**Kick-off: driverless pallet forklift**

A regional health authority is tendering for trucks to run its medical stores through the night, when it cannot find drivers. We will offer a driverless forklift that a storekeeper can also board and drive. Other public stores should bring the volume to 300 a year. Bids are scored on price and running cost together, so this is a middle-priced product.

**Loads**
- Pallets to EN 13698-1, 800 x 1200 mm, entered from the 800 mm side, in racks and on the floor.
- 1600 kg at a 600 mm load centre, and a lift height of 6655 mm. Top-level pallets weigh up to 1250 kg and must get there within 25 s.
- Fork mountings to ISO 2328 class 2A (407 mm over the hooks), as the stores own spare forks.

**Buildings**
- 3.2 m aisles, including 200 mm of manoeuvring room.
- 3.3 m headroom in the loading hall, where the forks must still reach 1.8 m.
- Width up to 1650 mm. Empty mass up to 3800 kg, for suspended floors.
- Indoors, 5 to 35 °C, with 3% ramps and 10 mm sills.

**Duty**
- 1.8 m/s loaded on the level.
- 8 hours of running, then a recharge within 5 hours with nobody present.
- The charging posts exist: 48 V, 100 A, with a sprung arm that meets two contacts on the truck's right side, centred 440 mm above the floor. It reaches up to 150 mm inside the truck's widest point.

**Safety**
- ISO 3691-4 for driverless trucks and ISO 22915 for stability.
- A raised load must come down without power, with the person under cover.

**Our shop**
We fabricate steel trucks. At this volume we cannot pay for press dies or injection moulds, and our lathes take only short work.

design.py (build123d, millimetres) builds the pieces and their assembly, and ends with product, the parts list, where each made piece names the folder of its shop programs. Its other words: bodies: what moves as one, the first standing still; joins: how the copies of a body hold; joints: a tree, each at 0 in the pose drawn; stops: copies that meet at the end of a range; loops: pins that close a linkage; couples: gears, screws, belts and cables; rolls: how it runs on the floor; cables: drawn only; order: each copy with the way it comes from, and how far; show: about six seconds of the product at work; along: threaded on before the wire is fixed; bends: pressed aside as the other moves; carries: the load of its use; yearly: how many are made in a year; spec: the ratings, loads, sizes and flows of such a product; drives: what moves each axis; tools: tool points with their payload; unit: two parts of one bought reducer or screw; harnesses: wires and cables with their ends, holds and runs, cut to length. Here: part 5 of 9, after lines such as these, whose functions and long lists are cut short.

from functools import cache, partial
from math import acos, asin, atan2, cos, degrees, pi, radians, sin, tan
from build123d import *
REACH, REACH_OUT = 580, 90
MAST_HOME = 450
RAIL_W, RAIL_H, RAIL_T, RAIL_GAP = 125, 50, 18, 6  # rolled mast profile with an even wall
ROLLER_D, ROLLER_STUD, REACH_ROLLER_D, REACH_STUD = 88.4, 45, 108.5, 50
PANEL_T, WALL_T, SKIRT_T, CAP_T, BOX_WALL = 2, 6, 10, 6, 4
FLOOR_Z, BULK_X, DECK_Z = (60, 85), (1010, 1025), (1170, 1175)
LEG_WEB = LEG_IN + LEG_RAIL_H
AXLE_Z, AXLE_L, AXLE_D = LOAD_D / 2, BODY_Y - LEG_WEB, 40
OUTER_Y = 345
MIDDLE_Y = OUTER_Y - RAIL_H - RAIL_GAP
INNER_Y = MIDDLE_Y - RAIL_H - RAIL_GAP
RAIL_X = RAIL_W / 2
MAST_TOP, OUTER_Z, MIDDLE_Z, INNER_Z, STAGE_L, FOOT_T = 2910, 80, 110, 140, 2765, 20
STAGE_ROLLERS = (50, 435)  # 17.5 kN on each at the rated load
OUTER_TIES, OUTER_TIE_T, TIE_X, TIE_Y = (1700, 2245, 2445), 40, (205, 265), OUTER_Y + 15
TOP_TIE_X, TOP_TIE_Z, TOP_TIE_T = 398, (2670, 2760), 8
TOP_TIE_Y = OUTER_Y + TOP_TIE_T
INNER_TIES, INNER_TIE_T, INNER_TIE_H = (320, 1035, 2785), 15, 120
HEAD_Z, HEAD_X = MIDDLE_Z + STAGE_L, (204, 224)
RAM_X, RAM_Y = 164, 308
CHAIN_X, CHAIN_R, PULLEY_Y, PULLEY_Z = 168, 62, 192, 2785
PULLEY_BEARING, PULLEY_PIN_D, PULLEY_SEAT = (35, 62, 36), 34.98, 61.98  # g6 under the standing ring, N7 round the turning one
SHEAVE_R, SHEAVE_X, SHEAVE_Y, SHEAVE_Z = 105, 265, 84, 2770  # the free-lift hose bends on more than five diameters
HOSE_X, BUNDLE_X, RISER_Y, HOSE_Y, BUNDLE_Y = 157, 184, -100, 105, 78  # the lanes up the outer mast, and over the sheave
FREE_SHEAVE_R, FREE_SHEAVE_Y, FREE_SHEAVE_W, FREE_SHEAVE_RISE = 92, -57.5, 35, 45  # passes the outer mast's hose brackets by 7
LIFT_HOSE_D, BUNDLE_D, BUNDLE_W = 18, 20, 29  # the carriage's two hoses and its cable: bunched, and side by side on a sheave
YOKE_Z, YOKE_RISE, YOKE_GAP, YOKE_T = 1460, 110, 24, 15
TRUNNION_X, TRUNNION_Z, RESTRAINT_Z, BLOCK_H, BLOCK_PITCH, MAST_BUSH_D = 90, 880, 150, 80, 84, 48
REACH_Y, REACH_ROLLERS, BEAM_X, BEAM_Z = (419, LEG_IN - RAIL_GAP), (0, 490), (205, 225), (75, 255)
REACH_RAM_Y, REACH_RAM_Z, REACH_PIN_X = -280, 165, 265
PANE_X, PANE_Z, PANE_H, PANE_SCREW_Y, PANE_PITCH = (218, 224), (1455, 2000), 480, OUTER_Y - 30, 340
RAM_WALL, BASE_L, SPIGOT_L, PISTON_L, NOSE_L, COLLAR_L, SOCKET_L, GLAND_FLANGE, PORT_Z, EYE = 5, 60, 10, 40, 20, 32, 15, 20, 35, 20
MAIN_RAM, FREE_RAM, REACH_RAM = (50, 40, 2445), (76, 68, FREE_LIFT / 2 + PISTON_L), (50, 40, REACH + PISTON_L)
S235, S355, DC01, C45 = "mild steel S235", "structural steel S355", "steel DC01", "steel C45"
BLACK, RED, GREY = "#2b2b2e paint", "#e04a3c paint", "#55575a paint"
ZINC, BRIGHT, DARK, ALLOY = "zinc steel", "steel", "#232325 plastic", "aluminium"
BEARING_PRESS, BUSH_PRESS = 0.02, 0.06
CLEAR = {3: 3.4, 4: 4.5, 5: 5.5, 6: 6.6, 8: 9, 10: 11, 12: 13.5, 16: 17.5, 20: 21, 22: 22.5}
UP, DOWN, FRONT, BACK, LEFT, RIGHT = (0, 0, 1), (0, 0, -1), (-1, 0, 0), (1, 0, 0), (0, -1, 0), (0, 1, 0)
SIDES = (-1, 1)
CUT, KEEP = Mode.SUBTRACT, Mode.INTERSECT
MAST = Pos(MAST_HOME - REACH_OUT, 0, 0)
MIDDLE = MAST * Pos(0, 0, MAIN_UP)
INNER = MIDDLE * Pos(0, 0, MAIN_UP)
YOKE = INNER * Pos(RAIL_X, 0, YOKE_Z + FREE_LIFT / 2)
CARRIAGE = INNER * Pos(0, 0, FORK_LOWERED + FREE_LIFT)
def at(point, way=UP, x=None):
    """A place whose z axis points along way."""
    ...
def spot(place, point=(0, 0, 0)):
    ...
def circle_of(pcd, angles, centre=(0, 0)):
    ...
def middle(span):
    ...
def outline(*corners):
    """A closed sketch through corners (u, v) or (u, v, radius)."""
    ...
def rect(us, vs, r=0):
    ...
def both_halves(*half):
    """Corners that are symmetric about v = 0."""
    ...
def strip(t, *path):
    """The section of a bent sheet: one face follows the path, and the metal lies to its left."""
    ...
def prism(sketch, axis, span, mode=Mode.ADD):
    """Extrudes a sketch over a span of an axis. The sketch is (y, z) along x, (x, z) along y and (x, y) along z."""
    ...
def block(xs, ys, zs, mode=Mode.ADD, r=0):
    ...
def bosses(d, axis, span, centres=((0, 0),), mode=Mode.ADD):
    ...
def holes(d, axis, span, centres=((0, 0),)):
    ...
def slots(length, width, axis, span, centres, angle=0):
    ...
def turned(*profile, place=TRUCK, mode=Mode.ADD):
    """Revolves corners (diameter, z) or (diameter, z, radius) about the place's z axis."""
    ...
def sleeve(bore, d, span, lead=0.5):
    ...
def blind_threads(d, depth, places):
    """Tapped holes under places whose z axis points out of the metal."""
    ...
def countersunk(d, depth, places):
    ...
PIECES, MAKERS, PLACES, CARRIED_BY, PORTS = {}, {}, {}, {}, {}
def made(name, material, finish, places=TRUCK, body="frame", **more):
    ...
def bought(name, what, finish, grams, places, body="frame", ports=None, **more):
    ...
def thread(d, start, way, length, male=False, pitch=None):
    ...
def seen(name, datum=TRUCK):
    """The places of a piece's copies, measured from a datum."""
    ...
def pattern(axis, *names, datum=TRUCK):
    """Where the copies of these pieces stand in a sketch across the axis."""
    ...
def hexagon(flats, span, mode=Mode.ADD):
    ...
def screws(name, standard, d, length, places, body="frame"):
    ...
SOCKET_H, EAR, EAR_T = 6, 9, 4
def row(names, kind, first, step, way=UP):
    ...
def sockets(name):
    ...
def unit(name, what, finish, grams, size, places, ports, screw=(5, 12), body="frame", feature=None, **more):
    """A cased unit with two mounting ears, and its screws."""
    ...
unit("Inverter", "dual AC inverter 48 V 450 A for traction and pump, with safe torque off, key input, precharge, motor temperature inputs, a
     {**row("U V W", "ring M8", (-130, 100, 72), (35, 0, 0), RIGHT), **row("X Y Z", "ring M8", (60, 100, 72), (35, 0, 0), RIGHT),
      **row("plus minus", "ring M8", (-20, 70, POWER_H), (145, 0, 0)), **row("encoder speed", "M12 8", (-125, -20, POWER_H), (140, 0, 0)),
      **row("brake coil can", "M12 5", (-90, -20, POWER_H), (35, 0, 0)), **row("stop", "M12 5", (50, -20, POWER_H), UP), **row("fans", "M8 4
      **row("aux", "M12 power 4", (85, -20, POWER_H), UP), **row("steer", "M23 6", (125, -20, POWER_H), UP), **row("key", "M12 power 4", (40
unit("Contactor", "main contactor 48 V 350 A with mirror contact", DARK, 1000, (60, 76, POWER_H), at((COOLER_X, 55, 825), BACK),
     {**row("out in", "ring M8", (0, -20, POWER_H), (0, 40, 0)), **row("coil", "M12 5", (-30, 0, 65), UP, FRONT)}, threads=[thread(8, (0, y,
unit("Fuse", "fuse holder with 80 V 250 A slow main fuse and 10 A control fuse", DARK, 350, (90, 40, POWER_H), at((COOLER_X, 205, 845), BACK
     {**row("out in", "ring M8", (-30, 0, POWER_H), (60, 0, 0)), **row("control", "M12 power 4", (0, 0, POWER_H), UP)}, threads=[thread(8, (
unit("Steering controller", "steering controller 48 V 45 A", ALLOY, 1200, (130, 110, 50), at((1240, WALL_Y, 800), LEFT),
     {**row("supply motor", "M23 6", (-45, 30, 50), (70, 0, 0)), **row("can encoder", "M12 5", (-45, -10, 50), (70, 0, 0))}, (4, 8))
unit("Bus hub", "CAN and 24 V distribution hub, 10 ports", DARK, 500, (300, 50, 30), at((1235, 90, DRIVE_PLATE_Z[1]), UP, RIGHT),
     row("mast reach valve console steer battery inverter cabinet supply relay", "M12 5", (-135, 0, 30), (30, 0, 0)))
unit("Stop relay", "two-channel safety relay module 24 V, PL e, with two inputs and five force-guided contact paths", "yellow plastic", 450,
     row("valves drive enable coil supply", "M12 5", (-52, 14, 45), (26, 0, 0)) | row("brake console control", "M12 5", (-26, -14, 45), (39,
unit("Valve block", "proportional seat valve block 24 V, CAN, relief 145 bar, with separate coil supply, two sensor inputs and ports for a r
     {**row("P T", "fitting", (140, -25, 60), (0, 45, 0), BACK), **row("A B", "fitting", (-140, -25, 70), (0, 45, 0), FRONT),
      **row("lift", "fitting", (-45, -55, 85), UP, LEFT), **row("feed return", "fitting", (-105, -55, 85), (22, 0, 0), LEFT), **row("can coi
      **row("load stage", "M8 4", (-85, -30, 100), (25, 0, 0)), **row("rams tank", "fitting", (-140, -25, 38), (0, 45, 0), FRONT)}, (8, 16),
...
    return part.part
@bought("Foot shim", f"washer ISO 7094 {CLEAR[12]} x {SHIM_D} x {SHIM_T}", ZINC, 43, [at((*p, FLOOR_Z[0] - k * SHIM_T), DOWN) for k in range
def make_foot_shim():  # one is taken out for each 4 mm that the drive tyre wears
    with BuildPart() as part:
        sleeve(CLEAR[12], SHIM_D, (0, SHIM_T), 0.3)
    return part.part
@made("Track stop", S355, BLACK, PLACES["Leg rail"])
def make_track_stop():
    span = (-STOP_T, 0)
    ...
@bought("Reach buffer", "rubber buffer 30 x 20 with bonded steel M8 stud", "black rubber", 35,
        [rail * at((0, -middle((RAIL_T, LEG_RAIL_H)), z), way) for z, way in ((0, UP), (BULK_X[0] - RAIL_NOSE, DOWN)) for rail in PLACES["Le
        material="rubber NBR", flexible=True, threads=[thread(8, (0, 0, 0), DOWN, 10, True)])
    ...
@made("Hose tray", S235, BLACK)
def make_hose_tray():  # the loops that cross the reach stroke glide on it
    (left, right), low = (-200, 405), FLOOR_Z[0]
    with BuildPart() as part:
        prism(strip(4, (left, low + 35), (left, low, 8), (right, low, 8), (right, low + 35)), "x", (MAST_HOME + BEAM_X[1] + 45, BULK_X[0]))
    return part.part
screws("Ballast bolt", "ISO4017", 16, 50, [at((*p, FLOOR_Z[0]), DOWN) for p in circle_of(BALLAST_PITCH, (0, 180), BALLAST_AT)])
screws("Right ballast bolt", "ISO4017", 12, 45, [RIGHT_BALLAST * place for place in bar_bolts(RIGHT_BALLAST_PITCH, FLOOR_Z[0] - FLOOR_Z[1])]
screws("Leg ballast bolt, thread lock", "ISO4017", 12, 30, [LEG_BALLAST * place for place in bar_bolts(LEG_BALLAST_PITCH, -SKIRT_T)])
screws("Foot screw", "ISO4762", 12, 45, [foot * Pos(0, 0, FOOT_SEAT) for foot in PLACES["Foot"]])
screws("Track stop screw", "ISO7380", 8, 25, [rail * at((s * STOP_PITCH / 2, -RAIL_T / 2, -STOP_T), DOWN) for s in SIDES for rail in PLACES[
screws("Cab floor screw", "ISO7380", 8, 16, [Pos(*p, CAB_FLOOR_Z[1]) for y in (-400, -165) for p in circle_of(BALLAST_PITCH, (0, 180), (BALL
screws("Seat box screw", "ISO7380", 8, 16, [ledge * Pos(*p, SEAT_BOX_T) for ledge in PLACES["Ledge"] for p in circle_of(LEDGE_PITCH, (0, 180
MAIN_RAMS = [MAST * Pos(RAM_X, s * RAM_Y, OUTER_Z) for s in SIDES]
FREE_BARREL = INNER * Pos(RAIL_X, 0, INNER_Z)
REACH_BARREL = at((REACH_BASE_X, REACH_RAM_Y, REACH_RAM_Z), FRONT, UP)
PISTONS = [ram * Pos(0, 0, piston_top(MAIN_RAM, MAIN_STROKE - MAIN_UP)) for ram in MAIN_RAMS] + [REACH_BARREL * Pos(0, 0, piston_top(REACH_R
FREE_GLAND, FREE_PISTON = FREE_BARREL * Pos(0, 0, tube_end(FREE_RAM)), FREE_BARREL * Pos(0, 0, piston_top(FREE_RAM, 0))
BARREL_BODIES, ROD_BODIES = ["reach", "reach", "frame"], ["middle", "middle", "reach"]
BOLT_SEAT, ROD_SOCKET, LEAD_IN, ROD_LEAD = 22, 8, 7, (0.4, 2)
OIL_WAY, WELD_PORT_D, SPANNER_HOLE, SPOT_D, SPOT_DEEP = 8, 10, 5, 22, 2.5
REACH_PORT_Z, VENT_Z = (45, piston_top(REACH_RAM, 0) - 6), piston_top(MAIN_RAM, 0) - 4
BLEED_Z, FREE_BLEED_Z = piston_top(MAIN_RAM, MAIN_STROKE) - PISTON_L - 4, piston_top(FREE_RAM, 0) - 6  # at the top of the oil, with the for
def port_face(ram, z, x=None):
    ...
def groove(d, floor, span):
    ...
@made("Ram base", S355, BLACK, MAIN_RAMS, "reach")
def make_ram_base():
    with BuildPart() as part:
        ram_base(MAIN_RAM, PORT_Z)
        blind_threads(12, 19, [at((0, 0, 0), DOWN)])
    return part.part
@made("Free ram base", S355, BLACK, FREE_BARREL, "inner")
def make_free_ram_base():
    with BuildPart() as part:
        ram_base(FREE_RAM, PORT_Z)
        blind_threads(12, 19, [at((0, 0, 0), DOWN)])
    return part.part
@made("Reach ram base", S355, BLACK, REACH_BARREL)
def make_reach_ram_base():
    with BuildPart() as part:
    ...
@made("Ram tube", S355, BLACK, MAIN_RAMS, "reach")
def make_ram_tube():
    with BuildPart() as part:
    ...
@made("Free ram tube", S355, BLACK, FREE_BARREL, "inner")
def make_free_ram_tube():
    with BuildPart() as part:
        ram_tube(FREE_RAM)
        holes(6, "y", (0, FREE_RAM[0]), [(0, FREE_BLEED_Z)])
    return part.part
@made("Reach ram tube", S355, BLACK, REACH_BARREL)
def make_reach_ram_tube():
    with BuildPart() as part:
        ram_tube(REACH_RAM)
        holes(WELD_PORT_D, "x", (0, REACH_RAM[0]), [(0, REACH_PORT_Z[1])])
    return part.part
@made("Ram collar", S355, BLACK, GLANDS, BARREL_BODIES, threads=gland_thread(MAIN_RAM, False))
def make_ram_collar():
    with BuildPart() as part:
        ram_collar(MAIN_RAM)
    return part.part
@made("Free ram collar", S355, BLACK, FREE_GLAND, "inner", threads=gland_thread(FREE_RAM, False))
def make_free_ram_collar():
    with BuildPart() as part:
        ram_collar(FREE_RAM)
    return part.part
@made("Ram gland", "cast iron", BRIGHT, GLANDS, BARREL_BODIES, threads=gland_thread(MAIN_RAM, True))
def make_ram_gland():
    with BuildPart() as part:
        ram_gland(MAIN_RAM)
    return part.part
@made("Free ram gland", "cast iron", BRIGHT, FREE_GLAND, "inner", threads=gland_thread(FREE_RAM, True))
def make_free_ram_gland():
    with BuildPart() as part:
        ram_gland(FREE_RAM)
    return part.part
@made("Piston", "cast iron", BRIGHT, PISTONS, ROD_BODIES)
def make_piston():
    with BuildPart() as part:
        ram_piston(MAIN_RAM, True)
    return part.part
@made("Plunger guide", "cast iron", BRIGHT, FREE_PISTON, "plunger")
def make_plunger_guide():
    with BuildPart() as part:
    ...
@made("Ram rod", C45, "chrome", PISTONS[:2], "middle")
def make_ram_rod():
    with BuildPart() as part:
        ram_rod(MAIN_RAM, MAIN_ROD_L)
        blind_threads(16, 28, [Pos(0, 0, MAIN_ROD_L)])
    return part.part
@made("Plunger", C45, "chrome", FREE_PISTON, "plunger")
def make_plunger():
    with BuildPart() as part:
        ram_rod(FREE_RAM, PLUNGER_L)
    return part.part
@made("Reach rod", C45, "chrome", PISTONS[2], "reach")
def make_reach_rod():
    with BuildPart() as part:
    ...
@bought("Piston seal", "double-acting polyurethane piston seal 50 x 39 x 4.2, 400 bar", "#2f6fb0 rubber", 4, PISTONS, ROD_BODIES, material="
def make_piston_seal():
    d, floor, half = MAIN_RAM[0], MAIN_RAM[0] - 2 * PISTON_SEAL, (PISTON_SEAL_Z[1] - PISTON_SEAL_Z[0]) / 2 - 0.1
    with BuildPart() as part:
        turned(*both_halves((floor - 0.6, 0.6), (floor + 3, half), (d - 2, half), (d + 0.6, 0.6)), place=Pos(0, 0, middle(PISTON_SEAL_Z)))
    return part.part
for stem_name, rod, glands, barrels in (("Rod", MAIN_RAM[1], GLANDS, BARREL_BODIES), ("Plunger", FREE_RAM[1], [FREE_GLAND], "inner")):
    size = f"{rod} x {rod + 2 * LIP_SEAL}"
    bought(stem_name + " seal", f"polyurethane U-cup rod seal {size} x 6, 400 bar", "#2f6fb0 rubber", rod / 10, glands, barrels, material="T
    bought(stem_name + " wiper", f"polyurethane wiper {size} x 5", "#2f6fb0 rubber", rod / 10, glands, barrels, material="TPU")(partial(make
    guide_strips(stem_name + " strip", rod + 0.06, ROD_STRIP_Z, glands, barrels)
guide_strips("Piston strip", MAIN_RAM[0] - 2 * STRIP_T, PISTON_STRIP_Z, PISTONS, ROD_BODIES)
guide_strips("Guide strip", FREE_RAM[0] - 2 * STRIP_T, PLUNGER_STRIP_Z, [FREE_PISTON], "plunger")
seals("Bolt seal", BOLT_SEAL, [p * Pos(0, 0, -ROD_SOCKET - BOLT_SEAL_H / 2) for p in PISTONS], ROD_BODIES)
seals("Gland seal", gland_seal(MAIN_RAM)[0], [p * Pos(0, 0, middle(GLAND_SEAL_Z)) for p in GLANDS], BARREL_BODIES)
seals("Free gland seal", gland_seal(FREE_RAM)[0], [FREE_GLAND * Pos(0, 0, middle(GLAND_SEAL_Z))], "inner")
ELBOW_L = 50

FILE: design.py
@bought("Port elbow", "adjustable elbow M14 x 1.5 with captive face seal, 24 degree cone and hose-burst valve", ZINC, 160,
        [ram * port_face(MAIN_RAM, PORT_Z, (0, -s, 0)) for ram, s in zip(MAIN_RAMS, SIDES)] + [FREE_BARREL * port_face(FREE_RAM, PORT_Z, UP), REACH_BARREL * port_face(REACH_RAM, REACH_PORT_Z[0], UP)],
        ["reach", "reach", "inner", "frame"], row("hose", "fitting", (14, 0, ELBOW_L), UP, BACK), material=S235, threads=[thread(14, (0, 0, 0), DOWN, 10, True)])
def make_port_elbow():
    with BuildPart() as part:
        turned((0, -10), (14, -10), (14, 0), (19, 0), (19, ELBOW_L - 10), (0, ELBOW_L - 10))
        block((-10, 14), (-10, 10), (ELBOW_L - 10, ELBOW_L + 10))
        sockets("Port elbow")
        holes(8, "z", (-10, ELBOW_L + 5))
        holes(7, "x", (0, 20), [(0, ELBOW_L)])
    return part.part


@bought("Ram breather", "sintered breather M5", "bronze", 3, [ram * at((MAIN_RAM[0] / 2 + RAM_WALL, 0, VENT_Z), BACK) for ram in MAIN_RAMS], "reach", material="phosphor bronze",
        threads=[thread(5, (0, 0, 0), DOWN, 4.5, True)])
def make_ram_breather():  # vents the rod side of a single-acting ram
    with BuildPart() as part:
        bosses(5, "z", (-4.5, 0))
        hexagon(8, (0, 5))
        holes(2, "z", (-4.5, 5))
    return part.part


@bought("Bleed valve", "bleed valve with self-sealing taper thread M6", ZINC, 6,
        [ram * at((0, MAIN_RAM[0] / 2 + RAM_WALL, BLEED_Z), RIGHT) for ram in MAIN_RAMS] + [FREE_BARREL * at((0, FREE_RAM[0] / 2 + RAM_WALL, FREE_BLEED_Z), RIGHT)], ["reach", "reach", "inner"],
        material=C45, threads=[thread(6, (0, 0, 0), DOWN, 4.5, True)])
def make_bleed_valve():
    with BuildPart() as part:
        turned((0, -4.5), (6, -4.5), (6, 8), (4, 8), (4, 11), (6, 12), (4, 15), (0, 15))
        hexagon(9, (2, 8))
    return part.part


@bought("Weld elbow", "steel weld elbow with 24 degree cone", BLACK, 60, REACH_BARREL * at((REACH_RAM[0] / 2 + RAM_WALL, 0, REACH_PORT_Z[1]), BACK, DOWN),
        ports=row("hose", "fitting", (14, 0, 16), UP, BACK), material=S235)
def make_weld_elbow():
    with BuildPart() as part:
        block((-10, 14), (-10, 10), (0, 26))
        bosses(WELD_PORT_D, "z", (-4, 0))
        sockets("Weld elbow")
        holes(6, "z", (-4, 20))
        holes(5, "x", (0, 20), [(0, 16)])
    return part.part


PIN_GRIP, KEEPER_D = 2 * (LUG_GAP + LUG_T), 5


@made("Reach pin", C45, ZINC, [at((x, REACH_RAM_Y - s * PIN_GRIP / 2, REACH_RAM_Z), (0, s, 0), (0, 0, s)) for x, s in ((REACH_BASE_X - EYE, 1), (MAST_HOME - REACH_OUT + REACH_PIN_X, -1))], ["frame", "reach"])
def make_reach_pin():
    with BuildPart() as part:
        turned((0, -5), (26, -5), (28, -4), (28, 0), (PIN_D, 0), (PIN_D, PIN_GRIP + 1), (PIN_D - 2, PIN_GRIP + 2), (0, PIN_GRIP + 2))
        holes(KEEPER_D, "x", (-PIN_D, PIN_D), [(0, PIN_GRIP / 2)])
    return part.part


def clip_end(d, groove, z, wide):
    """A pin's end with its DIN 471 groove."""
    return (d, z), (groove, z), (groove, z + wide), (d, z + wide), (d, z + 5), (d - 2, z + 6), (0, z + 6)

@bought("Spring pin", "spring pin ISO 8752 5 x 40", "blackened steel", 3, [pin * at((0, 0, PIN_GRIP / 2), BACK) for pin in PLACES["Reach pin"]], ["frame", "reach"], material="spring steel")
def make_spring_pin():
    with BuildPart() as part:
        sleeve(3, KEEPER_D, (-20, 20), 0.3)
    return part.part


screws("Piston bolt", "ISO4762", 16, 40, [p * at((0, 0, -BOLT_SEAT), DOWN) for p in PISTONS + [FREE_PISTON]], ROD_BODIES + ["plunger"])
screws("Rod bolt", "ISO4017", 16, 50, [MIDDLE * Pos(RAM_X, s * RAM_Y, HEAD_Z + 25) for s in SIDES], "middle")
screws("Yoke set screw", "ISO4026", 10, 12, [YOKE * at((FREE_RAM[1] / 2 + 12, 0, 12.5), BACK)], "plunger")
screws("Ram foot screw", "ISO10642", 12, 35, [ram * at((0, 0, -FOOT_T), DOWN) for ram in MAIN_RAMS + [FREE_BARREL]], ["reach", "reach", "inner"])

# ======== Reach carriage
REACH_T, SADDLE_Z = REACH_Y[1] - REACH_Y[0], TRUNNION_Z - BLOCK_H / 2
RESTRAINT_Y = OUTER_Y + 12.5
TRUNNIONS = [MAST * at((TRUNNION_X, s * REACH_Y[0], TRUNNION_Z), (0, s, 0)) for s in SIDES]
MANIFOLD, GAUGE_PORT = MAST * at((BEAM_X[1], RISER_Y, 122), BACK, UP), at((22, 30, 20), RIGHT)
RISER = BEAM_X[1] - HOSE_X - 4  # an outlet elbow reaches through the beam to the foot of the free-lift hose
unit("Lift manifold", "lift manifold with lowering regulator", ZINC, 1150, (70, 60, 36), MANIFOLD,
     {**row("in", "fitting", (0, 0, 36), UP), **row("free", "fitting", (8, 0, -RISER), UP, BACK), **row("left", "fitting", (-7, 30, 17), UP, RIGHT), **row("right", "fitting", (-7, -30, 17), UP, LEFT)},
     (6, 16), "reach", partial(block, (-10, 8), (-10, 10), (-RISER - 10, 0)), material=S235, threads=[thread(14, spot(GAUGE_PORT), LEFT, 12)])


@bought("Load sensor", "pressure transmitter 250 bar 24 V with two 4 to 20 mA outputs, M14 x 1.5 with captive seal", "stainless steel", 70, MANIFOLD * GAUGE_PORT, "reach",
        row("plug", "M8 4", (0, 0, 26), UP), threads=[thread(14, (0, 0, 0), DOWN, 10, True)])
def make_load_sensor():  # weighs the load by the lift pressure
    with BuildPart() as part:
        turned((0, -10), (14, -10), (14, 0), (18, 0), (18, 26), (0, 26))
        hexagon(19, (0, 9))
        sockets("Load sensor")
    return part.part


@made("Reach side", S355, BLACK, [MAST * Pos(0, y, 0) for y in (-REACH_Y[1], REACH_Y[0])], "reach")
def make_reach_side():
    rear, low = REACH_ROLLERS[1] + 50, BEAM_Z[0]
    with BuildPart() as part:
        prism(outline((-45, low, 20), (rear, low, 20), (rear, 215, 20), (410, BEAM_Z[1]), (195, BEAM_Z[1], 20), (185, SADDLE_Z, 15), (TRUNNION_X - 62, SADDLE_Z), (20, 495, 15), (-15, 495, 15), (-45, 240, 60)), "y", (0, REACH_T))
        holes(REACH_STUD, "y", (0, REACH_T), [(x, AXLE_Z) for x in REACH_ROLLERS])
        blind_threads(12, 24, [Pos(TRUNNION_X + s * BLOCK_PITCH / 2, REACH_T / 2, SADDLE_Z) for s in SIDES])
    return part.part


@made("Reach beam", S355, BLACK, MAST, "reach")
def make_reach_beam():
    with BuildPart() as part:
        block(BEAM_X, (-REACH_Y[0], REACH_Y[0]), (BEAM_Z[0] - 10, BEAM_Z[1] - 10))
        prism(rect((RISER_Y - 30, RISER_Y + 30), (185, 300), 15), "x", BEAM_X, CUT)
        holes(50, "x", BEAM_X, [(s * RAM_Y, OUTER_Z + PORT_Z) for s in SIDES])
        holes(36, "x", BEAM_X, pattern("x", "Lift manifold"))
        holes(6, "x", BEAM_X, pattern("x", "Lift manifold screw"))
        holes(CLEAR[12], "x", BEAM_X, pattern("x", "Restraint bolt"))
    return part.part


@made("Support plate", S355, BLACK, MAST, "reach")
def make_support_plate():
    span = (BEAM_Z[1] - 10, BEAM_Z[1])
    with BuildPart() as part:
        block((BEAM_X[0] + 8, 400), (-REACH_Y[0], REACH_Y[0]), span)
        block((150, 245), (RISER_Y - 30, RISER_Y + 30), span, CUT, r=12)
        tie_holes("Support plate")
    return part.part


@made("Rod lug", S355, BLACK, [MAST * Pos(REACH_PIN_X, REACH_RAM_Y + y, REACH_RAM_Z) for y in (-LUG_GAP - LUG_T, LUG_GAP)], "reach")
def make_rod_lug():
    root = BEAM_X[1] - REACH_PIN_X
    with BuildPart() as part:
        prism(outline((root, -24), (26, -24, 20), (26, 24, 20), (root, 45)), "y", (0, LUG_T))
        holes(PIN_D + 0.3, "y", (0, LUG_T))
    return part.part


@made("Mast block", S355, BLACK, [MAST * at((TRUNNION_X, y, TRUNNION_Z), LEFT) for y in (-REACH_Y[0], REACH_Y[1])], "reach")
def make_mast_block():
    with BuildPart() as part:
        block((-60, 60), (-BLOCK_H / 2, BLOCK_H / 2), (0, REACH_T), r=4)
        holes(MAST_BUSH_D, "z", (0, REACH_T))
        holes(CLEAR[12], "y", (-BLOCK_H / 2, BLOCK_H / 2), [(s * BLOCK_PITCH / 2, REACH_T / 2) for s in SIDES])
    return part.part


@bought("Mast bush", "bronze bush 40 x 48 x 25", "bronze", 120, TRUNNIONS, "reach", material="phosphor bronze")
def make_mast_bush():
    with BuildPart() as part:
        sleeve(40, MAST_BUSH_D + BUSH_PRESS, (0, REACH_T))
    return part.part


screws("Block bolt", "ISO4762", 12, 100, [place * at((s * BLOCK_PITCH / 2, BLOCK_H / 2, REACH_T / 2), RIGHT) for s in SIDES for place in PLACES["Mast block"]], "reach")
screws("Restraint bolt", "ISO4017", 12, 45, [MAST * at((BEAM_X[1], s * RESTRAINT_Y, RESTRAINT_Z), BACK) for s in SIDES], "reach")


# ======== Outer mast
def rails(stage, y, z):
    return [stage * Pos(RAIL_X, s * y, z) * Rot(0, 0, 90 - 90 * s) for s in SIDES]


@made("Outer rail", S355, BLACK, rails(MAST, OUTER_Y, OUTER_Z), "reach")
def make_outer_rail():
    with BuildPart() as part:
        channel(MAST_TOP - OUTER_Z)
    return part.part


@made("Mast base", S355, BLACK, MAST, "reach")
def make_mast_base():
    with BuildPart() as part:
        block((-12, BEAM_X[0] - 3), (-OUTER_Y - 35, OUTER_Y + 35), (OUTER_Z - FOOT_T, OUTER_Z), r=10)
        countersunk(12, FOOT_T, seen("Ram foot screw", MAST)[:2])
        for s in SIDES:
            block((145, TIE_X[1]), sorted((s * 85, s * 148)), (OUTER_Z - FOOT_T, OUTER_Z), CUT, r=12)
        holes(8, "z", (OUTER_Z - FOOT_T, OUTER_Z), pattern("z", "Buffer", datum=MAST)[:2])
    return part.part


@made("Mast lug", S355, BLACK, [MAST * Pos(0, s * RESTRAINT_Y, 0) for s in SIDES], "reach")
def make_mast_lug():
    with BuildPart() as part:
        prism(outline((20, OUTER_Z), (BEAM_X[0], OUTER_Z), (BEAM_X[0], 190), (110, 290), (20, 290)), "y", (OUTER_Y - RESTRAINT_Y, RESTRAINT_Y - OUTER_Y))
        blind_threads(12, 28, [at((BEAM_X[0], 0, RESTRAINT_Z), BACK)])
    return part.part


@made("Trunnion", S355, BLACK, TRUNNIONS, "reach")
def make_trunnion():
    root = OUTER_Y - REACH_Y[0]
    with BuildPart() as part:
        turned((0, root), (56, root), (56, -0.5), (39.9, -0.5), (39.9, REACH_T - 1), (37.9, REACH_T), (0, REACH_T))
    return part.part


@made("Outer tie", S355, BLACK, [MAST * Pos(0, 0, z) for z in OUTER_TIES], "reach")
def make_outer_tie():  # butts on the backs of the rails, so their sides stay smooth
    (inside, outside), notch = TIE_X, MAIN_RAM[0] / 2 + RAM_WALL + 1.5
    with BuildPart() as part:
        prism(outline(*both_halves((outside, TIE_Y, 35), (RAIL_W + 25, TIE_Y, 30), (RAIL_W, OUTER_Y), (RAIL_W, RAM_Y + 12), (RAM_X - notch, RAM_Y + 12), (RAM_X - 15, RAM_Y + notch, 20),
                                   (RAM_X + notch, RAM_Y + notch, 30), (RAM_X + notch, RAM_Y - notch, 30), (146, RAM_Y - notch), (146, 215, 10), (inside, 185, 20))), "z", (0, OUTER_TIE_T))
        holes(CLEAR[16], "z", (0, OUTER_TIE_T), [(CHAIN_X, s * (PULLEY_Y + CHAIN_R)) for s in SIDES])
        blind_threads(10, 22, [Pos(*p, OUTER_TIE_T) for p in pattern("z", "Ram stay screw", datum=MAST)[:4]])
    return part.part


STAY_T, STAY_R, STAY_SCREWS = 6, 37, [(62, -20), (62, 20)]


@made("Ram stay", S355, BLACK, [MAST * Pos(RAM_X, s * RAM_Y, z + OUTER_TIE_T) for z in OUTER_TIES[::2] for s in SIDES], "reach")
def make_ram_stay():  # holds the barrel to the tie against buckling
    with BuildPart() as part:
        prism(outline(*both_halves((-STAY_R, STAY_R, 30), (78, STAY_R, 10))), "z", (0, STAY_T))
        holes(MAIN_RAM[0] + 2 * RAM_WALL + 0.5, "z", (0, STAY_T))
        holes(CLEAR[10], "z", (0, STAY_T), STAY_SCREWS)
    return part.part


screws("Ram stay screw", "ISO4762", 10, 25, [stay * Pos(*p, STAY_T) for stay in PLACES["Ram stay"] for p in STAY_SCREWS], "reach")


@made("Tie post", S355, BLACK, [MAST * Pos(middle(TIE_X), s * 260, OUTER_TIES[1] + OUTER_TIE_T) for s in SIDES], "reach")
def make_tie_post():
    with BuildPart() as part:
        block((-15, 15), (-50, 50), (0, OUTER_TIES[2] - OUTER_TIES[1] - OUTER_TIE_T))
    return part.part


@made("Top tie", S355, BLACK, MAST, "reach")
def make_top_tie():  # the middle stage's head and its hose sheave sink into it
    with BuildPart() as part:
        prism(strip(TOP_TIE_T, *both_halves((RAIL_W - 25, -TOP_TIE_Y), (TOP_TIE_X, -TOP_TIE_Y, 28))), "z", TOP_TIE_Z)
        tie_holes("Top tie")
    return part.part


STAGE_WIRE, DRUM_D = (280, -290), 96
STAGE_ENCODER = MAST * at((STAGE_WIRE[0] + DRUM_D / 2 - 12, STAGE_WIRE[1], TOP_TIE_Z[1] + CAP_T), UP, RIGHT)


def wire_drum():
    turned(*both_halves((0, 36), (40, 36, 3), (40, 30), (DRUM_D, 30, 6)), place=at((0, 0, DRUM_D / 2 + EAR_T), BACK))
    bosses(14, "z", (DRUM_D / 2, DRUM_D + EAR_T), [(0, DRUM_D / 2 - 12)])


unit("Stage encoder", "draw-wire sensor 2.5 m, 24 V, with two 4 to 20 mA outputs", ALLOY, 900, (64, 90, 40), STAGE_ENCODER,
     row("plug", "M8 4", (0, -10, DRUM_D + 2), UP), (5, 10), "reach", wire_drum)


@made("Encoder shelf", S235, BLACK, MAST * Pos(0, 0, TOP_TIE_Z[1]), "reach")
def make_encoder_shelf():
    front = HEAD_X[1] + 30
    with BuildPart() as part:
        prism(outline((front, -TOP_TIE_Y), (TOP_TIE_X, -TOP_TIE_Y, 28), (TOP_TIE_X, -190), (front, -235, 10)), "z", (0, CAP_T))
        holes(5, "z", (0, CAP_T), pattern("z", "Stage encoder screw", datum=MAST))
    return part.part


# Two clear panes keep the driver's hands from the ties and chains, from the console to the roof, and their brackets close the mast's sides.
# They are free to grow in wide holes, and their screws have a dry locking patch, as liquid threadlocker crazes them.
PANE_SCREWS = [[(s * PANE_SCREW_Y, z + k * PANE_PITCH / 2) for k in SIDES for s in SIDES] for z in PANE_Z]
PANE_FIXINGS, PANE_R = [MAST * at((PANE_X[1], y, z), BACK, (0, y, 0)) for pane in PANE_SCREWS for y, z in pane], 15


def pane(k):
    prism(rect((5 - OUTER_Y, OUTER_Y - 5), (PANE_Z[k] - PANE_H / 2, PANE_Z[k] + PANE_H / 2), PANE_R), "x", PANE_X)
    holes(CLEAR[8], "x", PANE_X, PANE_SCREWS[k])


@made("Lower mast pane", "PC", "clear", MAST, "reach")
def make_lower_mast_pane():
    with BuildPart() as part:
        pane(0)
    return part.part


@made("Upper mast pane", "PC", "clear", MAST, "reach")
def make_upper_mast_pane():
    with BuildPart() as part:
        pane(1)
    return part.part


@made("Pane bracket", S235, BLACK, [MAST * at((PANE_X[0], s * PANE_SCREW_Y, z), BACK, (0, s, 0)) for z in PANE_Z for s in SIDES], "reach")
def make_pane_bracket():
    side = OUTER_Y - PANE_SCREW_Y
    with BuildPart() as part:
        prism(strip(BOX_WALL, (side, RAIL_W - PANE_X[0]), (side, 0, 2 * BOX_WALL), (-18, 0)), "y", (-PANE_H / 2, PANE_H / 2))
        holes(6, "z", (-BOX_WALL, 0), circle_of(PANE_PITCH, (90, 270)))
    return part.part


@bought("Pane washer", "washer 6.4 x 22 x 3 with bonded EPDM face", "blackened steel", 4, PANE_FIXINGS, "reach", material=S235)
def make_pane_washer():
    with BuildPart() as part:
        sleeve(6.4, 22, (0, 3), 0.3)
    return part.part


screws("Pane screw", "ISO7380", 6, 16, [place * Pos(0, 0, 3) for place in PANE_FIXINGS], "reach")

HOSE_LANES, CLAMP_H = (17, 44), 24
LEG_BRACKETS = [at((x, s * LEG_WEB, z), UP, (0, s, 0)) for x, z in ((880, 170), (600, 155), (320, 140)) for s in SIDES]
RISER_BRACKETS = [MAST * at((x, RISER_Y + CLAMP_H / 2, z), LEFT, way) for x, z, way in
                  (*[(TIE_X[0], z + OUTER_TIE_T / 2, FRONT) for z in OUTER_TIES[:2]], (TIE_X[1] - 15, OUTER_TIES[2], DOWN))]
INNER_CLAMP_Z = 80  # above the foot of a tie
INNER_BRACKETS = [INNER * at((RAIL_W + INNER_TIE_T, FREE_SHEAVE_Y + BUNDLE_D / 2 + 1, z + INNER_CLAMP_Z), LEFT) for z in INNER_TIES[:2]]


@made("Hose bracket", S235, BLACK, [*RISER_BRACKETS, at((BULK_X[1] - 3, HOSE_WINDOW[0][0], 200), UP, RIGHT), *LEG_BRACKETS, *INNER_BRACKETS], ["reach"] * 3 + ["frame"] * 7 + ["inner"] * 2)
def make_hose_bracket():
    near, far = HOSE_LANES
    with BuildPart() as part:
        prism(outline((0, -15), (far + 9, -15, 4), (far + 9, 15, 4), (0, 15)), "z", (-6, 0))
        slots(14, 7, "z", (-6, 0), [(near - 8, 0)], 90)
        holes(5, "z", (-6, 0), [(middle(HOSE_LANES), 0)])
    return part.part


CLAMP_PAD_T, CLAMP_LANE, REEVED_Y = 8, (HOSE_LANES[1] - HOSE_LANES[0]) / 2, middle((HOSE_Y, BUNDLE_Y))


@made("Clamp pad", S235, BLACK, [MAST * at((TOP_TIE_X - TOP_TIE_T - CLAMP_PAD_T, REEVED_Y, TOP_TIE_Z[0] + 15), FRONT, RIGHT),
                                 INNER * at((RAIL_W + INNER_TIE_T + CLAMP_PAD_T, REEVED_Y, INNER_TIES[0] + INNER_CLAMP_Z), BACK, RIGHT)], ["reach", "inner"])
def make_clamp_pad():
    with BuildPart() as part:
        block((-26, 26), (-15, 15), (-CLAMP_PAD_T, 0))
        holes(5, "z", (-CLAMP_PAD_T, 0))
    return part.part


HOSE_CLAMPS = [bracket * Pos(middle(HOSE_LANES), 0, 0) * Rot(0, 0, turn) for bracket, turn in zip(RISER_BRACKETS, (0, 0, 180))] + PLACES["Clamp pad"]
CLAMP_BODIES = ["reach"] * 4 + ["inner"]


@bought("Hose clamp", "twin hose clamp 18 and 20, polypropylene", DARK, 30, HOSE_CLAMPS, CLAMP_BODIES, material="PP")
def make_hose_clamp():
    with BuildPart() as part:
        block((-26, 26), (-15, 15), (0, CLAMP_H), r=2)
        for side, d in zip(SIDES, (BUNDLE_D, LIFT_HOSE_D)):
            holes(d, "y", (-15, 15), [(side * CLAMP_LANE, CLAMP_H / 2)])
        holes(CLEAR[5], "z", (0, CLAMP_H))
        holes(9, "z", (CLAMP_H - 5, CLAMP_H))
    return part.part


screws("Hose clamp screw", "ISO4762", 5, 25, [clamp * Pos(0, 0, CLAMP_H - 5) for clamp in HOSE_CLAMPS], CLAMP_BODIES)


# ======== Middle and inner stages
FOOT_SCREWS = [(s * (RAIL_W - RAIL_T - 3) / 2, -RAIL_T / 2 - 3) for s in SIDES]
TOP_STOP_Z, TOP_STOP_T, TOP_STOP_PITCH = 2825, 20, 44


@made("Stage rail", S355, BLACK, rails(MIDDLE, MIDDLE_Y, MIDDLE_Z) + rails(INNER, INNER_Y, INNER_Z), ["middle", "middle", "inner", "inner"])
def make_stage_rail():
    with BuildPart() as part:
        channel(STAGE_L)
        holes(ROLLER_STUD, "y", (-RAIL_T, 0), [(0, z) for z in STAGE_ROLLERS])
        holes(12, "y", (-RAIL_T, 0), circle_of(TOP_STOP_PITCH, (0, 180), (0, TOP_STOP_Z - INNER_Z)))
        blind_threads(8, 18, [at((*p, 0), DOWN) for p in FOOT_SCREWS])
    return part.part


@made("Carriage stop", S355, BLACK, [INNER * at((RAIL_X, s * (INNER_Y - RAIL_T), TOP_STOP_Z), (0, -s, 0)) for s in SIDES], "inner")
def make_carriage_stop():  # meets the top rollers 10 above the end of free lift
    with BuildPart() as part:
        block((-40, 40), (-20, 20), (0, TOP_STOP_T))
        holes(CLEAR[12], "z", (0, TOP_STOP_T), circle_of(TOP_STOP_PITCH, (0, 180)))
    return part.part


screws("Carriage stop screw", "ISO4762", 12, 35, [stop * Pos(*p, TOP_STOP_T) for stop in PLACES["Carriage stop"] for p in circle_of(TOP_STOP_PITCH, (0, 180))], "inner")


@made("Middle foot", S355, BLACK, MIDDLE * Pos(0, 0, MIDDLE_Z), "middle")
def make_middle_foot():
    with BuildPart() as part:
        block((0, RAIL_W), (-MIDDLE_Y, MIDDLE_Y), (-FOOT_T, 0))
        holes(8, "z", (-FOOT_T, 0), pattern("z", "Buffer", datum=MAST)[2:4])
        countersunk(8, FOOT_T, seen("Middle foot screw", PLACES["Middle foot"][0]))
    return part.part


screws("Middle foot screw", "ISO10642", 8, 35, [rail * at((*p, -FOOT_T), DOWN) for rail in PLACES["Stage rail"][:2] for p in FOOT_SCREWS], "middle")


@made("Head plate", S355, BLACK, MIDDLE * Pos(0, 0, HEAD_Z), "middle")
def make_head_plate():  # the free-lift sheave passes through the front notch, the hose sheave runs in the rear one, and the stage encoder's wire hooks into the tail
    flange, clear, back, end = RAIL_W - RAIL_T + 1, RAIL_W + INNER_TIE_T + 5, HEAD_X[1] + 20, OUTER_Y - TOP_TIE_T - 3
    (x, y), lane = STAGE_WIRE, FREE_SHEAVE_W / 2 + 12
    with BuildPart() as part:
        prism(outline(*both_halves((back, end, 20), (RAIL_W + 5, end, 8), (RAIL_W + 5, MIDDLE_Y), (flange, MIDDLE_Y), (flange, MIDDLE_Y - RAIL_H), (clear, MIDDLE_Y - RAIL_H)),
                      (back, y - 15, 8), (x + 15, y - 15, 12), (x + 15, y + 15, 12), (back, y + 15, 8)), "z", (0, 25))
        block((0, HEAD_X[0]), (FREE_SHEAVE_Y - lane, FREE_SHEAVE_Y + lane), (0, 25), CUT, r=12)
        block((HEAD_X[0], TOP_TIE_X), (SHEAVE_GAP[0] + HEAD_EAR_T + 6, SHEAVE_GAP[1]), (0, 25), CUT, r=12)
        holes(CLEAR[16], "z", (0, 25), [(RAM_X, s * RAM_Y) for s in SIDES])
        holes(CLEAR[4], "z", (0, 25), [STAGE_WIRE])
    return part.part


HEAD_PINS = [(s * PULLEY_Y, PULLEY_Z) for s in SIDES]
HEAD_AXLES = [MIDDLE * at((CHAIN_X, *p), FRONT) for p in HEAD_PINS] + [MIDDLE * at((SHEAVE_X, SHEAVE_Y, SHEAVE_Z), RIGHT)]
YOKE_AXLE = YOKE * at((0, 0, YOKE_RISE), LEFT)
PULLEYS, PULLEY_BODIES = HEAD_AXLES[:2] + [YOKE_AXLE], ["left pulley", "right pulley", "free pulley"]
HEAD_LOW, HEAD_BOSS_D, HEAD_BOSS_Z, GUSSET_Y, HUB = HEAD_Z - 185, 62, (-66, -26), (268, 283), PULLEY_BEARING[2] / 2
SHEAVE_GAP, SHEAVE_SILL, HEAD_EAR_T = (SHEAVE_Y - 56, SHEAVE_Y + 40), SHEAVE_Z - SHEAVE_R - 20, 20


@made("Head back", S355, BLACK, MIDDLE, "middle")
def make_head_back():
    (left, right), belly, end = SHEAVE_GAP, SHEAVE_SILL - 30, GUSSET_Y[1]
    with BuildPart() as part:
        prism(outline((-end, HEAD_Z), (-end, HEAD_LOW), (left - 120, HEAD_LOW, 60), (left - 20, belly, 40), (right + 20, belly, 40), (right + 120, HEAD_LOW, 60), (end, HEAD_LOW), (end, HEAD_Z),
                      (right, HEAD_Z), (right, SHEAVE_SILL, 10), (left, SHEAVE_SILL, 10), (left, HEAD_Z)), "x", HEAD_X)
        holes(HEAD_BOSS_D + 0.3, "x", HEAD_X, HEAD_PINS)
    return part.part


@made("Head ear", S355, BLACK, MIDDLE * Pos(0, SHEAVE_GAP[0], 0), "middle")
def make_head_ear():  # carries the hose sheave
    span, back = (0, HEAD_EAR_T), SHEAVE_X + 65
    with BuildPart() as part:
        prism(outline((HEAD_X[0], HEAD_LOW), (back, HEAD_LOW, 15), (back, HEAD_Z - 30, 15), (HEAD_X[1] + 20, HEAD_Z), (HEAD_X[0], HEAD_Z)), "y", span)
        holes(HEAD_BOSS_D + 0.3, "y", span, [(SHEAVE_X, SHEAVE_Z)])
    return part.part


@made("Head gusset", S355, BLACK, [MIDDLE * Pos(0, y, 0) for y in (-GUSSET_Y[1], GUSSET_Y[0])], "middle")
def make_head_gusset():
    with BuildPart() as part:
        block((RAIL_W, HEAD_X[0]), (0, GUSSET_Y[1] - GUSSET_Y[0]), (HEAD_LOW, HEAD_Z))
    return part.part


@made("Head boss", S355, BLACK, HEAD_AXLES, "middle")
def make_head_boss():
    with BuildPart() as part:
        sleeve(PULLEY_BEARING[0] + 0.3, HEAD_BOSS_D, HEAD_BOSS_Z)
    return part.part


@made("Head pin", C45, BRIGHT, HEAD_AXLES, "middle")
def make_head_pin():
    d, back = PULLEY_PIN_D, HEAD_BOSS_Z[0]
    with BuildPart() as part:
        turned((0, back - 6), (44, back - 6), (46, back - 5), (46, back), (d, back), *clip_end(d, 33, HUB, 1.6))
    return part.part


@made("Head spacer", C45, BRIGHT, HEAD_AXLES, "middle")
def make_head_spacer():
    with BuildPart() as part:
        sleeve(PULLEY_BEARING[0] + 0.2, 44, (HEAD_BOSS_Z[1] + 0.1, -HUB))
    return part.part


@made("Chain pulley", C45, "blackened steel", PULLEYS, PULLEY_BODIES)
def make_chain_pulley():
    seat, tread = PULLEY_BEARING[1], 2 * CHAIN_R - 18
    with BuildPart() as part:
        turned((seat - 6, -22), (128, -22), (130, -21), (130, -17), (tread, -17), (tread, 17), (130, 17), (130, 21), (128, 22), (seat + 2, 22), (PULLEY_SEAT, 21), (PULLEY_SEAT, -HUB), (seat - 6, -HUB))
    return part.part


@made("Hose sheave", "acetal (POM)", DARK, HEAD_AXLES[2], "hose sheave")
def make_hose_sheave():
    bore, rim, hub = PULLEY_BEARING[0] + 0.3, 2 * SHEAVE_R + 16, HUB - 0.2
    wide, narrow = [[y - SHEAVE_Y + s * width / 2 for s in SIDES] for y, width in ((BUNDLE_Y, BUNDLE_W), (HOSE_Y, LIFT_HOSE_D + 2))]
    back, front = wide[0] - 3, narrow[1] + 2.5
    with BuildPart() as part:
        turned((bore, -hub), (60, -hub), (70, back), (rim, back), *groove(rim, 2 * SHEAVE_R - BUNDLE_D, wide), *groove(rim, 2 * SHEAVE_R - LIFT_HOSE_D, narrow), (rim, front), (70, front), (60, hub), (bore, hub))
    return part.part


@made("Inner foot", S355, BLACK, INNER * Pos(0, 0, INNER_Z), "inner")
def make_inner_foot():  # its ears carry the chain anchors, and pass the outer mast's hose clamps by 5
    ear = PULLEY_Y - CHAIN_R - 13
    with BuildPart() as part:
        prism(outline(*both_halves((0, INNER_Y), (RAIL_W, INNER_Y), (194, 155, 10), (194, ear, 10), (RAIL_W, ear, 10))), "z", (-FOOT_T, 0))
        holes(CLEAR[16], "z", (-FOOT_T, 0), [(CHAIN_X, s * (PULLEY_Y - CHAIN_R)) for s in SIDES])
        countersunk(12, FOOT_T, [at((RAIL_X, 0, -FOOT_T), DOWN)])
    return part.part


@made("Inner tie", S355, BLACK, [INNER * Pos(RAIL_W, 0, z) for z in (INNER_Z, *INNER_TIES)], "inner")
def make_inner_tie():
    span = (0, INNER_TIE_T)
    with BuildPart() as part:
        block(span, (-INNER_Y + 10, INNER_Y - 10), (0, INNER_TIE_H))
        slots(56, 30, "x", span, [(0, PORT_Z + 8)], 90)
    return part.part


STOOL_H = 80
CLAMP_TOP = INNER_TIES[1] + INNER_TIE_H + STOOL_H + 25
FREE_ANCHOR_X = RAIL_X + CHAIN_R


@made("Ram clamp", S355, BLACK, INNER * Pos(0, 0, CLAMP_TOP), "inner")
def make_ram_clamp():
    with BuildPart() as part:
        block((40, RAIL_W + INNER_TIE_T + 2), (-60, 60), (-25, 0), r=5)
        holes(FREE_RAM[0] + 2 * RAM_WALL + 1, "z", (-25, 0), [(RAIL_X, 0)])
        holes(CLEAR[16], "z", (-25, 0), [(FREE_ANCHOR_X, 0)])
    return part.part


@made("Clamp stool", S355, BLACK, [INNER * Pos(RAIL_W, s * 47.5, INNER_TIES[1] + INNER_TIE_H) for s in SIDES], "inner")
def make_clamp_stool():
    with BuildPart() as part:
        block((0, INNER_TIE_T), (-12.5, 12.5), (0, STOOL_H))
    return part.part


@made("Yoke base", S355, BLACK, YOKE, "plunger")
def make_yoke_base():
    with BuildPart() as part:
        block((-46, 46), (-50, 50), (0, 25), r=10)
        holes(FREE_RAM[1] + 0.4, "z", (0, 25))
        holes(10, "x", (0, 46), [(0, 12.5)])
    return part.part


YOKE_OUT = YOKE_GAP + YOKE_T
YOKE_CLIP, SHEAVE_STUB, SHEAVE_RECESS = YOKE_OUT + 0.3, 30, (154, 7)  # the free sheave's recess clears the end of the yoke pin
FREE_SHEAVE_AT = (BUNDLE_X - FREE_SHEAVE_R - RAIL_X, FREE_SHEAVE_RISE)
FREE_SHEAVE = YOKE_AXLE * Pos(*FREE_SHEAVE_AT, -FREE_SHEAVE_Y)


@made("Yoke cheek", S355, BLACK, YOKE * Pos(0, YOKE_GAP, YOKE_RISE), "plunger")
def make_yoke_cheek():
    with BuildPart() as part:
        prism(outline((-36, 25 - YOKE_RISE), (36, 25 - YOKE_RISE), (36, 36, 30), (-36, 36, 30)), "y", (0, YOKE_T))
        holes(PULLEY_BEARING[0] + 0.3, "y", (0, YOKE_T))
    return part.part


@made("Sheave cheek", S355, BLACK, YOKE * Pos(0, -YOKE_OUT, YOKE_RISE), "plunger")
def make_sheave_cheek():
    x, z = FREE_SHEAVE_AT
    with BuildPart() as part:
        prism(outline((-36, 25 - YOKE_RISE), (36, 25 - YOKE_RISE), (x + 35, z + 32, 25), (-36, z + 32, 60)), "y", (0, YOKE_T))
        holes(PULLEY_BEARING[0] + 0.3, "y", (0, YOKE_T))
        holes(SHEAVE_STUB + 0.3, "y", (0, YOKE_T), [FREE_SHEAVE_AT])
    return part.part


@made("Sheave pin", S355, BRIGHT, FREE_SHEAVE, "plunger")
def make_sheave_pin():
    cheek, shoulder = YOKE_OUT + FREE_SHEAVE_Y, SHEAVE_RECESS[1] - FREE_SHEAVE_W / 2 - 0.3
    with BuildPart() as part:
        turned((0, cheek - YOKE_T), (SHEAVE_STUB - 8, cheek - YOKE_T), (SHEAVE_STUB, cheek - YOKE_T + 4), (SHEAVE_STUB, cheek), (44, cheek), (44, shoulder), (PULLEY_PIN_D, shoulder),
               *clip_end(PULLEY_PIN_D, 33, FREE_SHEAVE_W / 2 + 0.3, 1.6))
    return part.part


@made("Yoke pin", C45, BRIGHT, YOKE_AXLE, "plunger")
def make_yoke_pin():
    with BuildPart() as part:
        turned((0, -YOKE_OUT - 6), (42, -YOKE_OUT - 6), (44, -YOKE_OUT - 5), (44, -YOKE_OUT), (PULLEY_PIN_D, -YOKE_OUT), *clip_end(PULLEY_PIN_D, 33, YOKE_CLIP, 1.6))
    return part.part


@made("Yoke spacer", C45, BRIGHT, [YOKE_AXLE * Pos(0, 0, z) for z in (0.2 - YOKE_GAP, HUB)], "plunger")
def make_yoke_spacer():
    with BuildPart() as part:
        sleeve(PULLEY_BEARING[0] + 0.2, 44, (0, YOKE_GAP - HUB - 0.2))
    return part.part


@made("Free sheave", "acetal (POM)", DARK, FREE_SHEAVE, "free sheave")
def make_free_sheave():
    bore, rim, side, (recess, deep) = PULLEY_BEARING[0] + 0.3, 2 * FREE_SHEAVE_R + 18, FREE_SHEAVE_W / 2, SHEAVE_RECESS
    with BuildPart() as part:
        turned((bore, deep - side), (recess, deep - side), (recess, -side), (rim, -side), *groove(rim, 2 * FREE_SHEAVE_R - BUNDLE_D, (-BUNDLE_W / 2, BUNDLE_W / 2)), (rim, side), (bore, side))
    return part.part


LUG_TOP, LUG_H, SPANNER_ROOM = 165, 40, 32
ANCHORS = ([(MAST * Pos(CHAIN_X, s * (PULLEY_Y + CHAIN_R), OUTER_TIES[2] + OUTER_TIE_T) * Rot(0, 0, 90), OUTER_TIE_T, "reach") for s in SIDES]
           + [(INNER * Pos(CHAIN_X, s * (PULLEY_Y - CHAIN_R), INNER_Z) * Rot(0, 0, 90), FOOT_T, "inner") for s in SIDES]
           + [(INNER * Pos(FREE_ANCHOR_X, 0, CLAMP_TOP), 25, "inner"), (CARRIAGE * Pos(RAIL_X - CHAIN_R, 0, LUG_TOP), LUG_H, "carriage")])
ANCHOR_EYE, ANCHOR_SHANK, ANCHOR_PIN_Z = 85, (-68, 50), -62  # the thread above the check nut takes up 35 of stretch
ANCHOR_PLACES, ANCHOR_BODIES = [a[0] for a in ANCHORS], [a[2] for a in ANCHORS]


@bought("Chain anchor", "leaf chain anchor bolt M16 for 19.05 pitch", "blackened steel", 380, ANCHOR_PLACES, ANCHOR_BODIES, material="alloy steel 42CrMo4",
        threads=[thread(16, (0, 0, ANCHOR_SHANK[1]), DOWN, ANCHOR_SHANK[1] - ANCHOR_SHANK[0], True)])
def make_chain_anchor():
    with BuildPart() as part:
        bosses(16, "z", ANCHOR_SHANK)
        prism(outline((-10, ANCHOR_SHANK[1]), (10, ANCHOR_SHANK[1]), (10, ANCHOR_EYE + 10, 9), (-10, ANCHOR_EYE + 10, 9)), "y", (-16, 16))
        bosses(8, "y", (-18, 18), [(0, ANCHOR_EYE)])
        holes(4, "y", (-8, 8), [(0, ANCHOR_PIN_Z)])
    return part.part


@bought("Check nut", "hexagon nut DIN 934 M16", ZINC, 30, ANCHOR_PLACES, ANCHOR_BODIES, material=C45, threads=[thread(16, (0, 0, 0), UP, 13)])
def make_check_nut():
    with BuildPart() as part:
        hexagon(24, (0, 13))
        holes(16, "z", (0, 13))
    return part.part
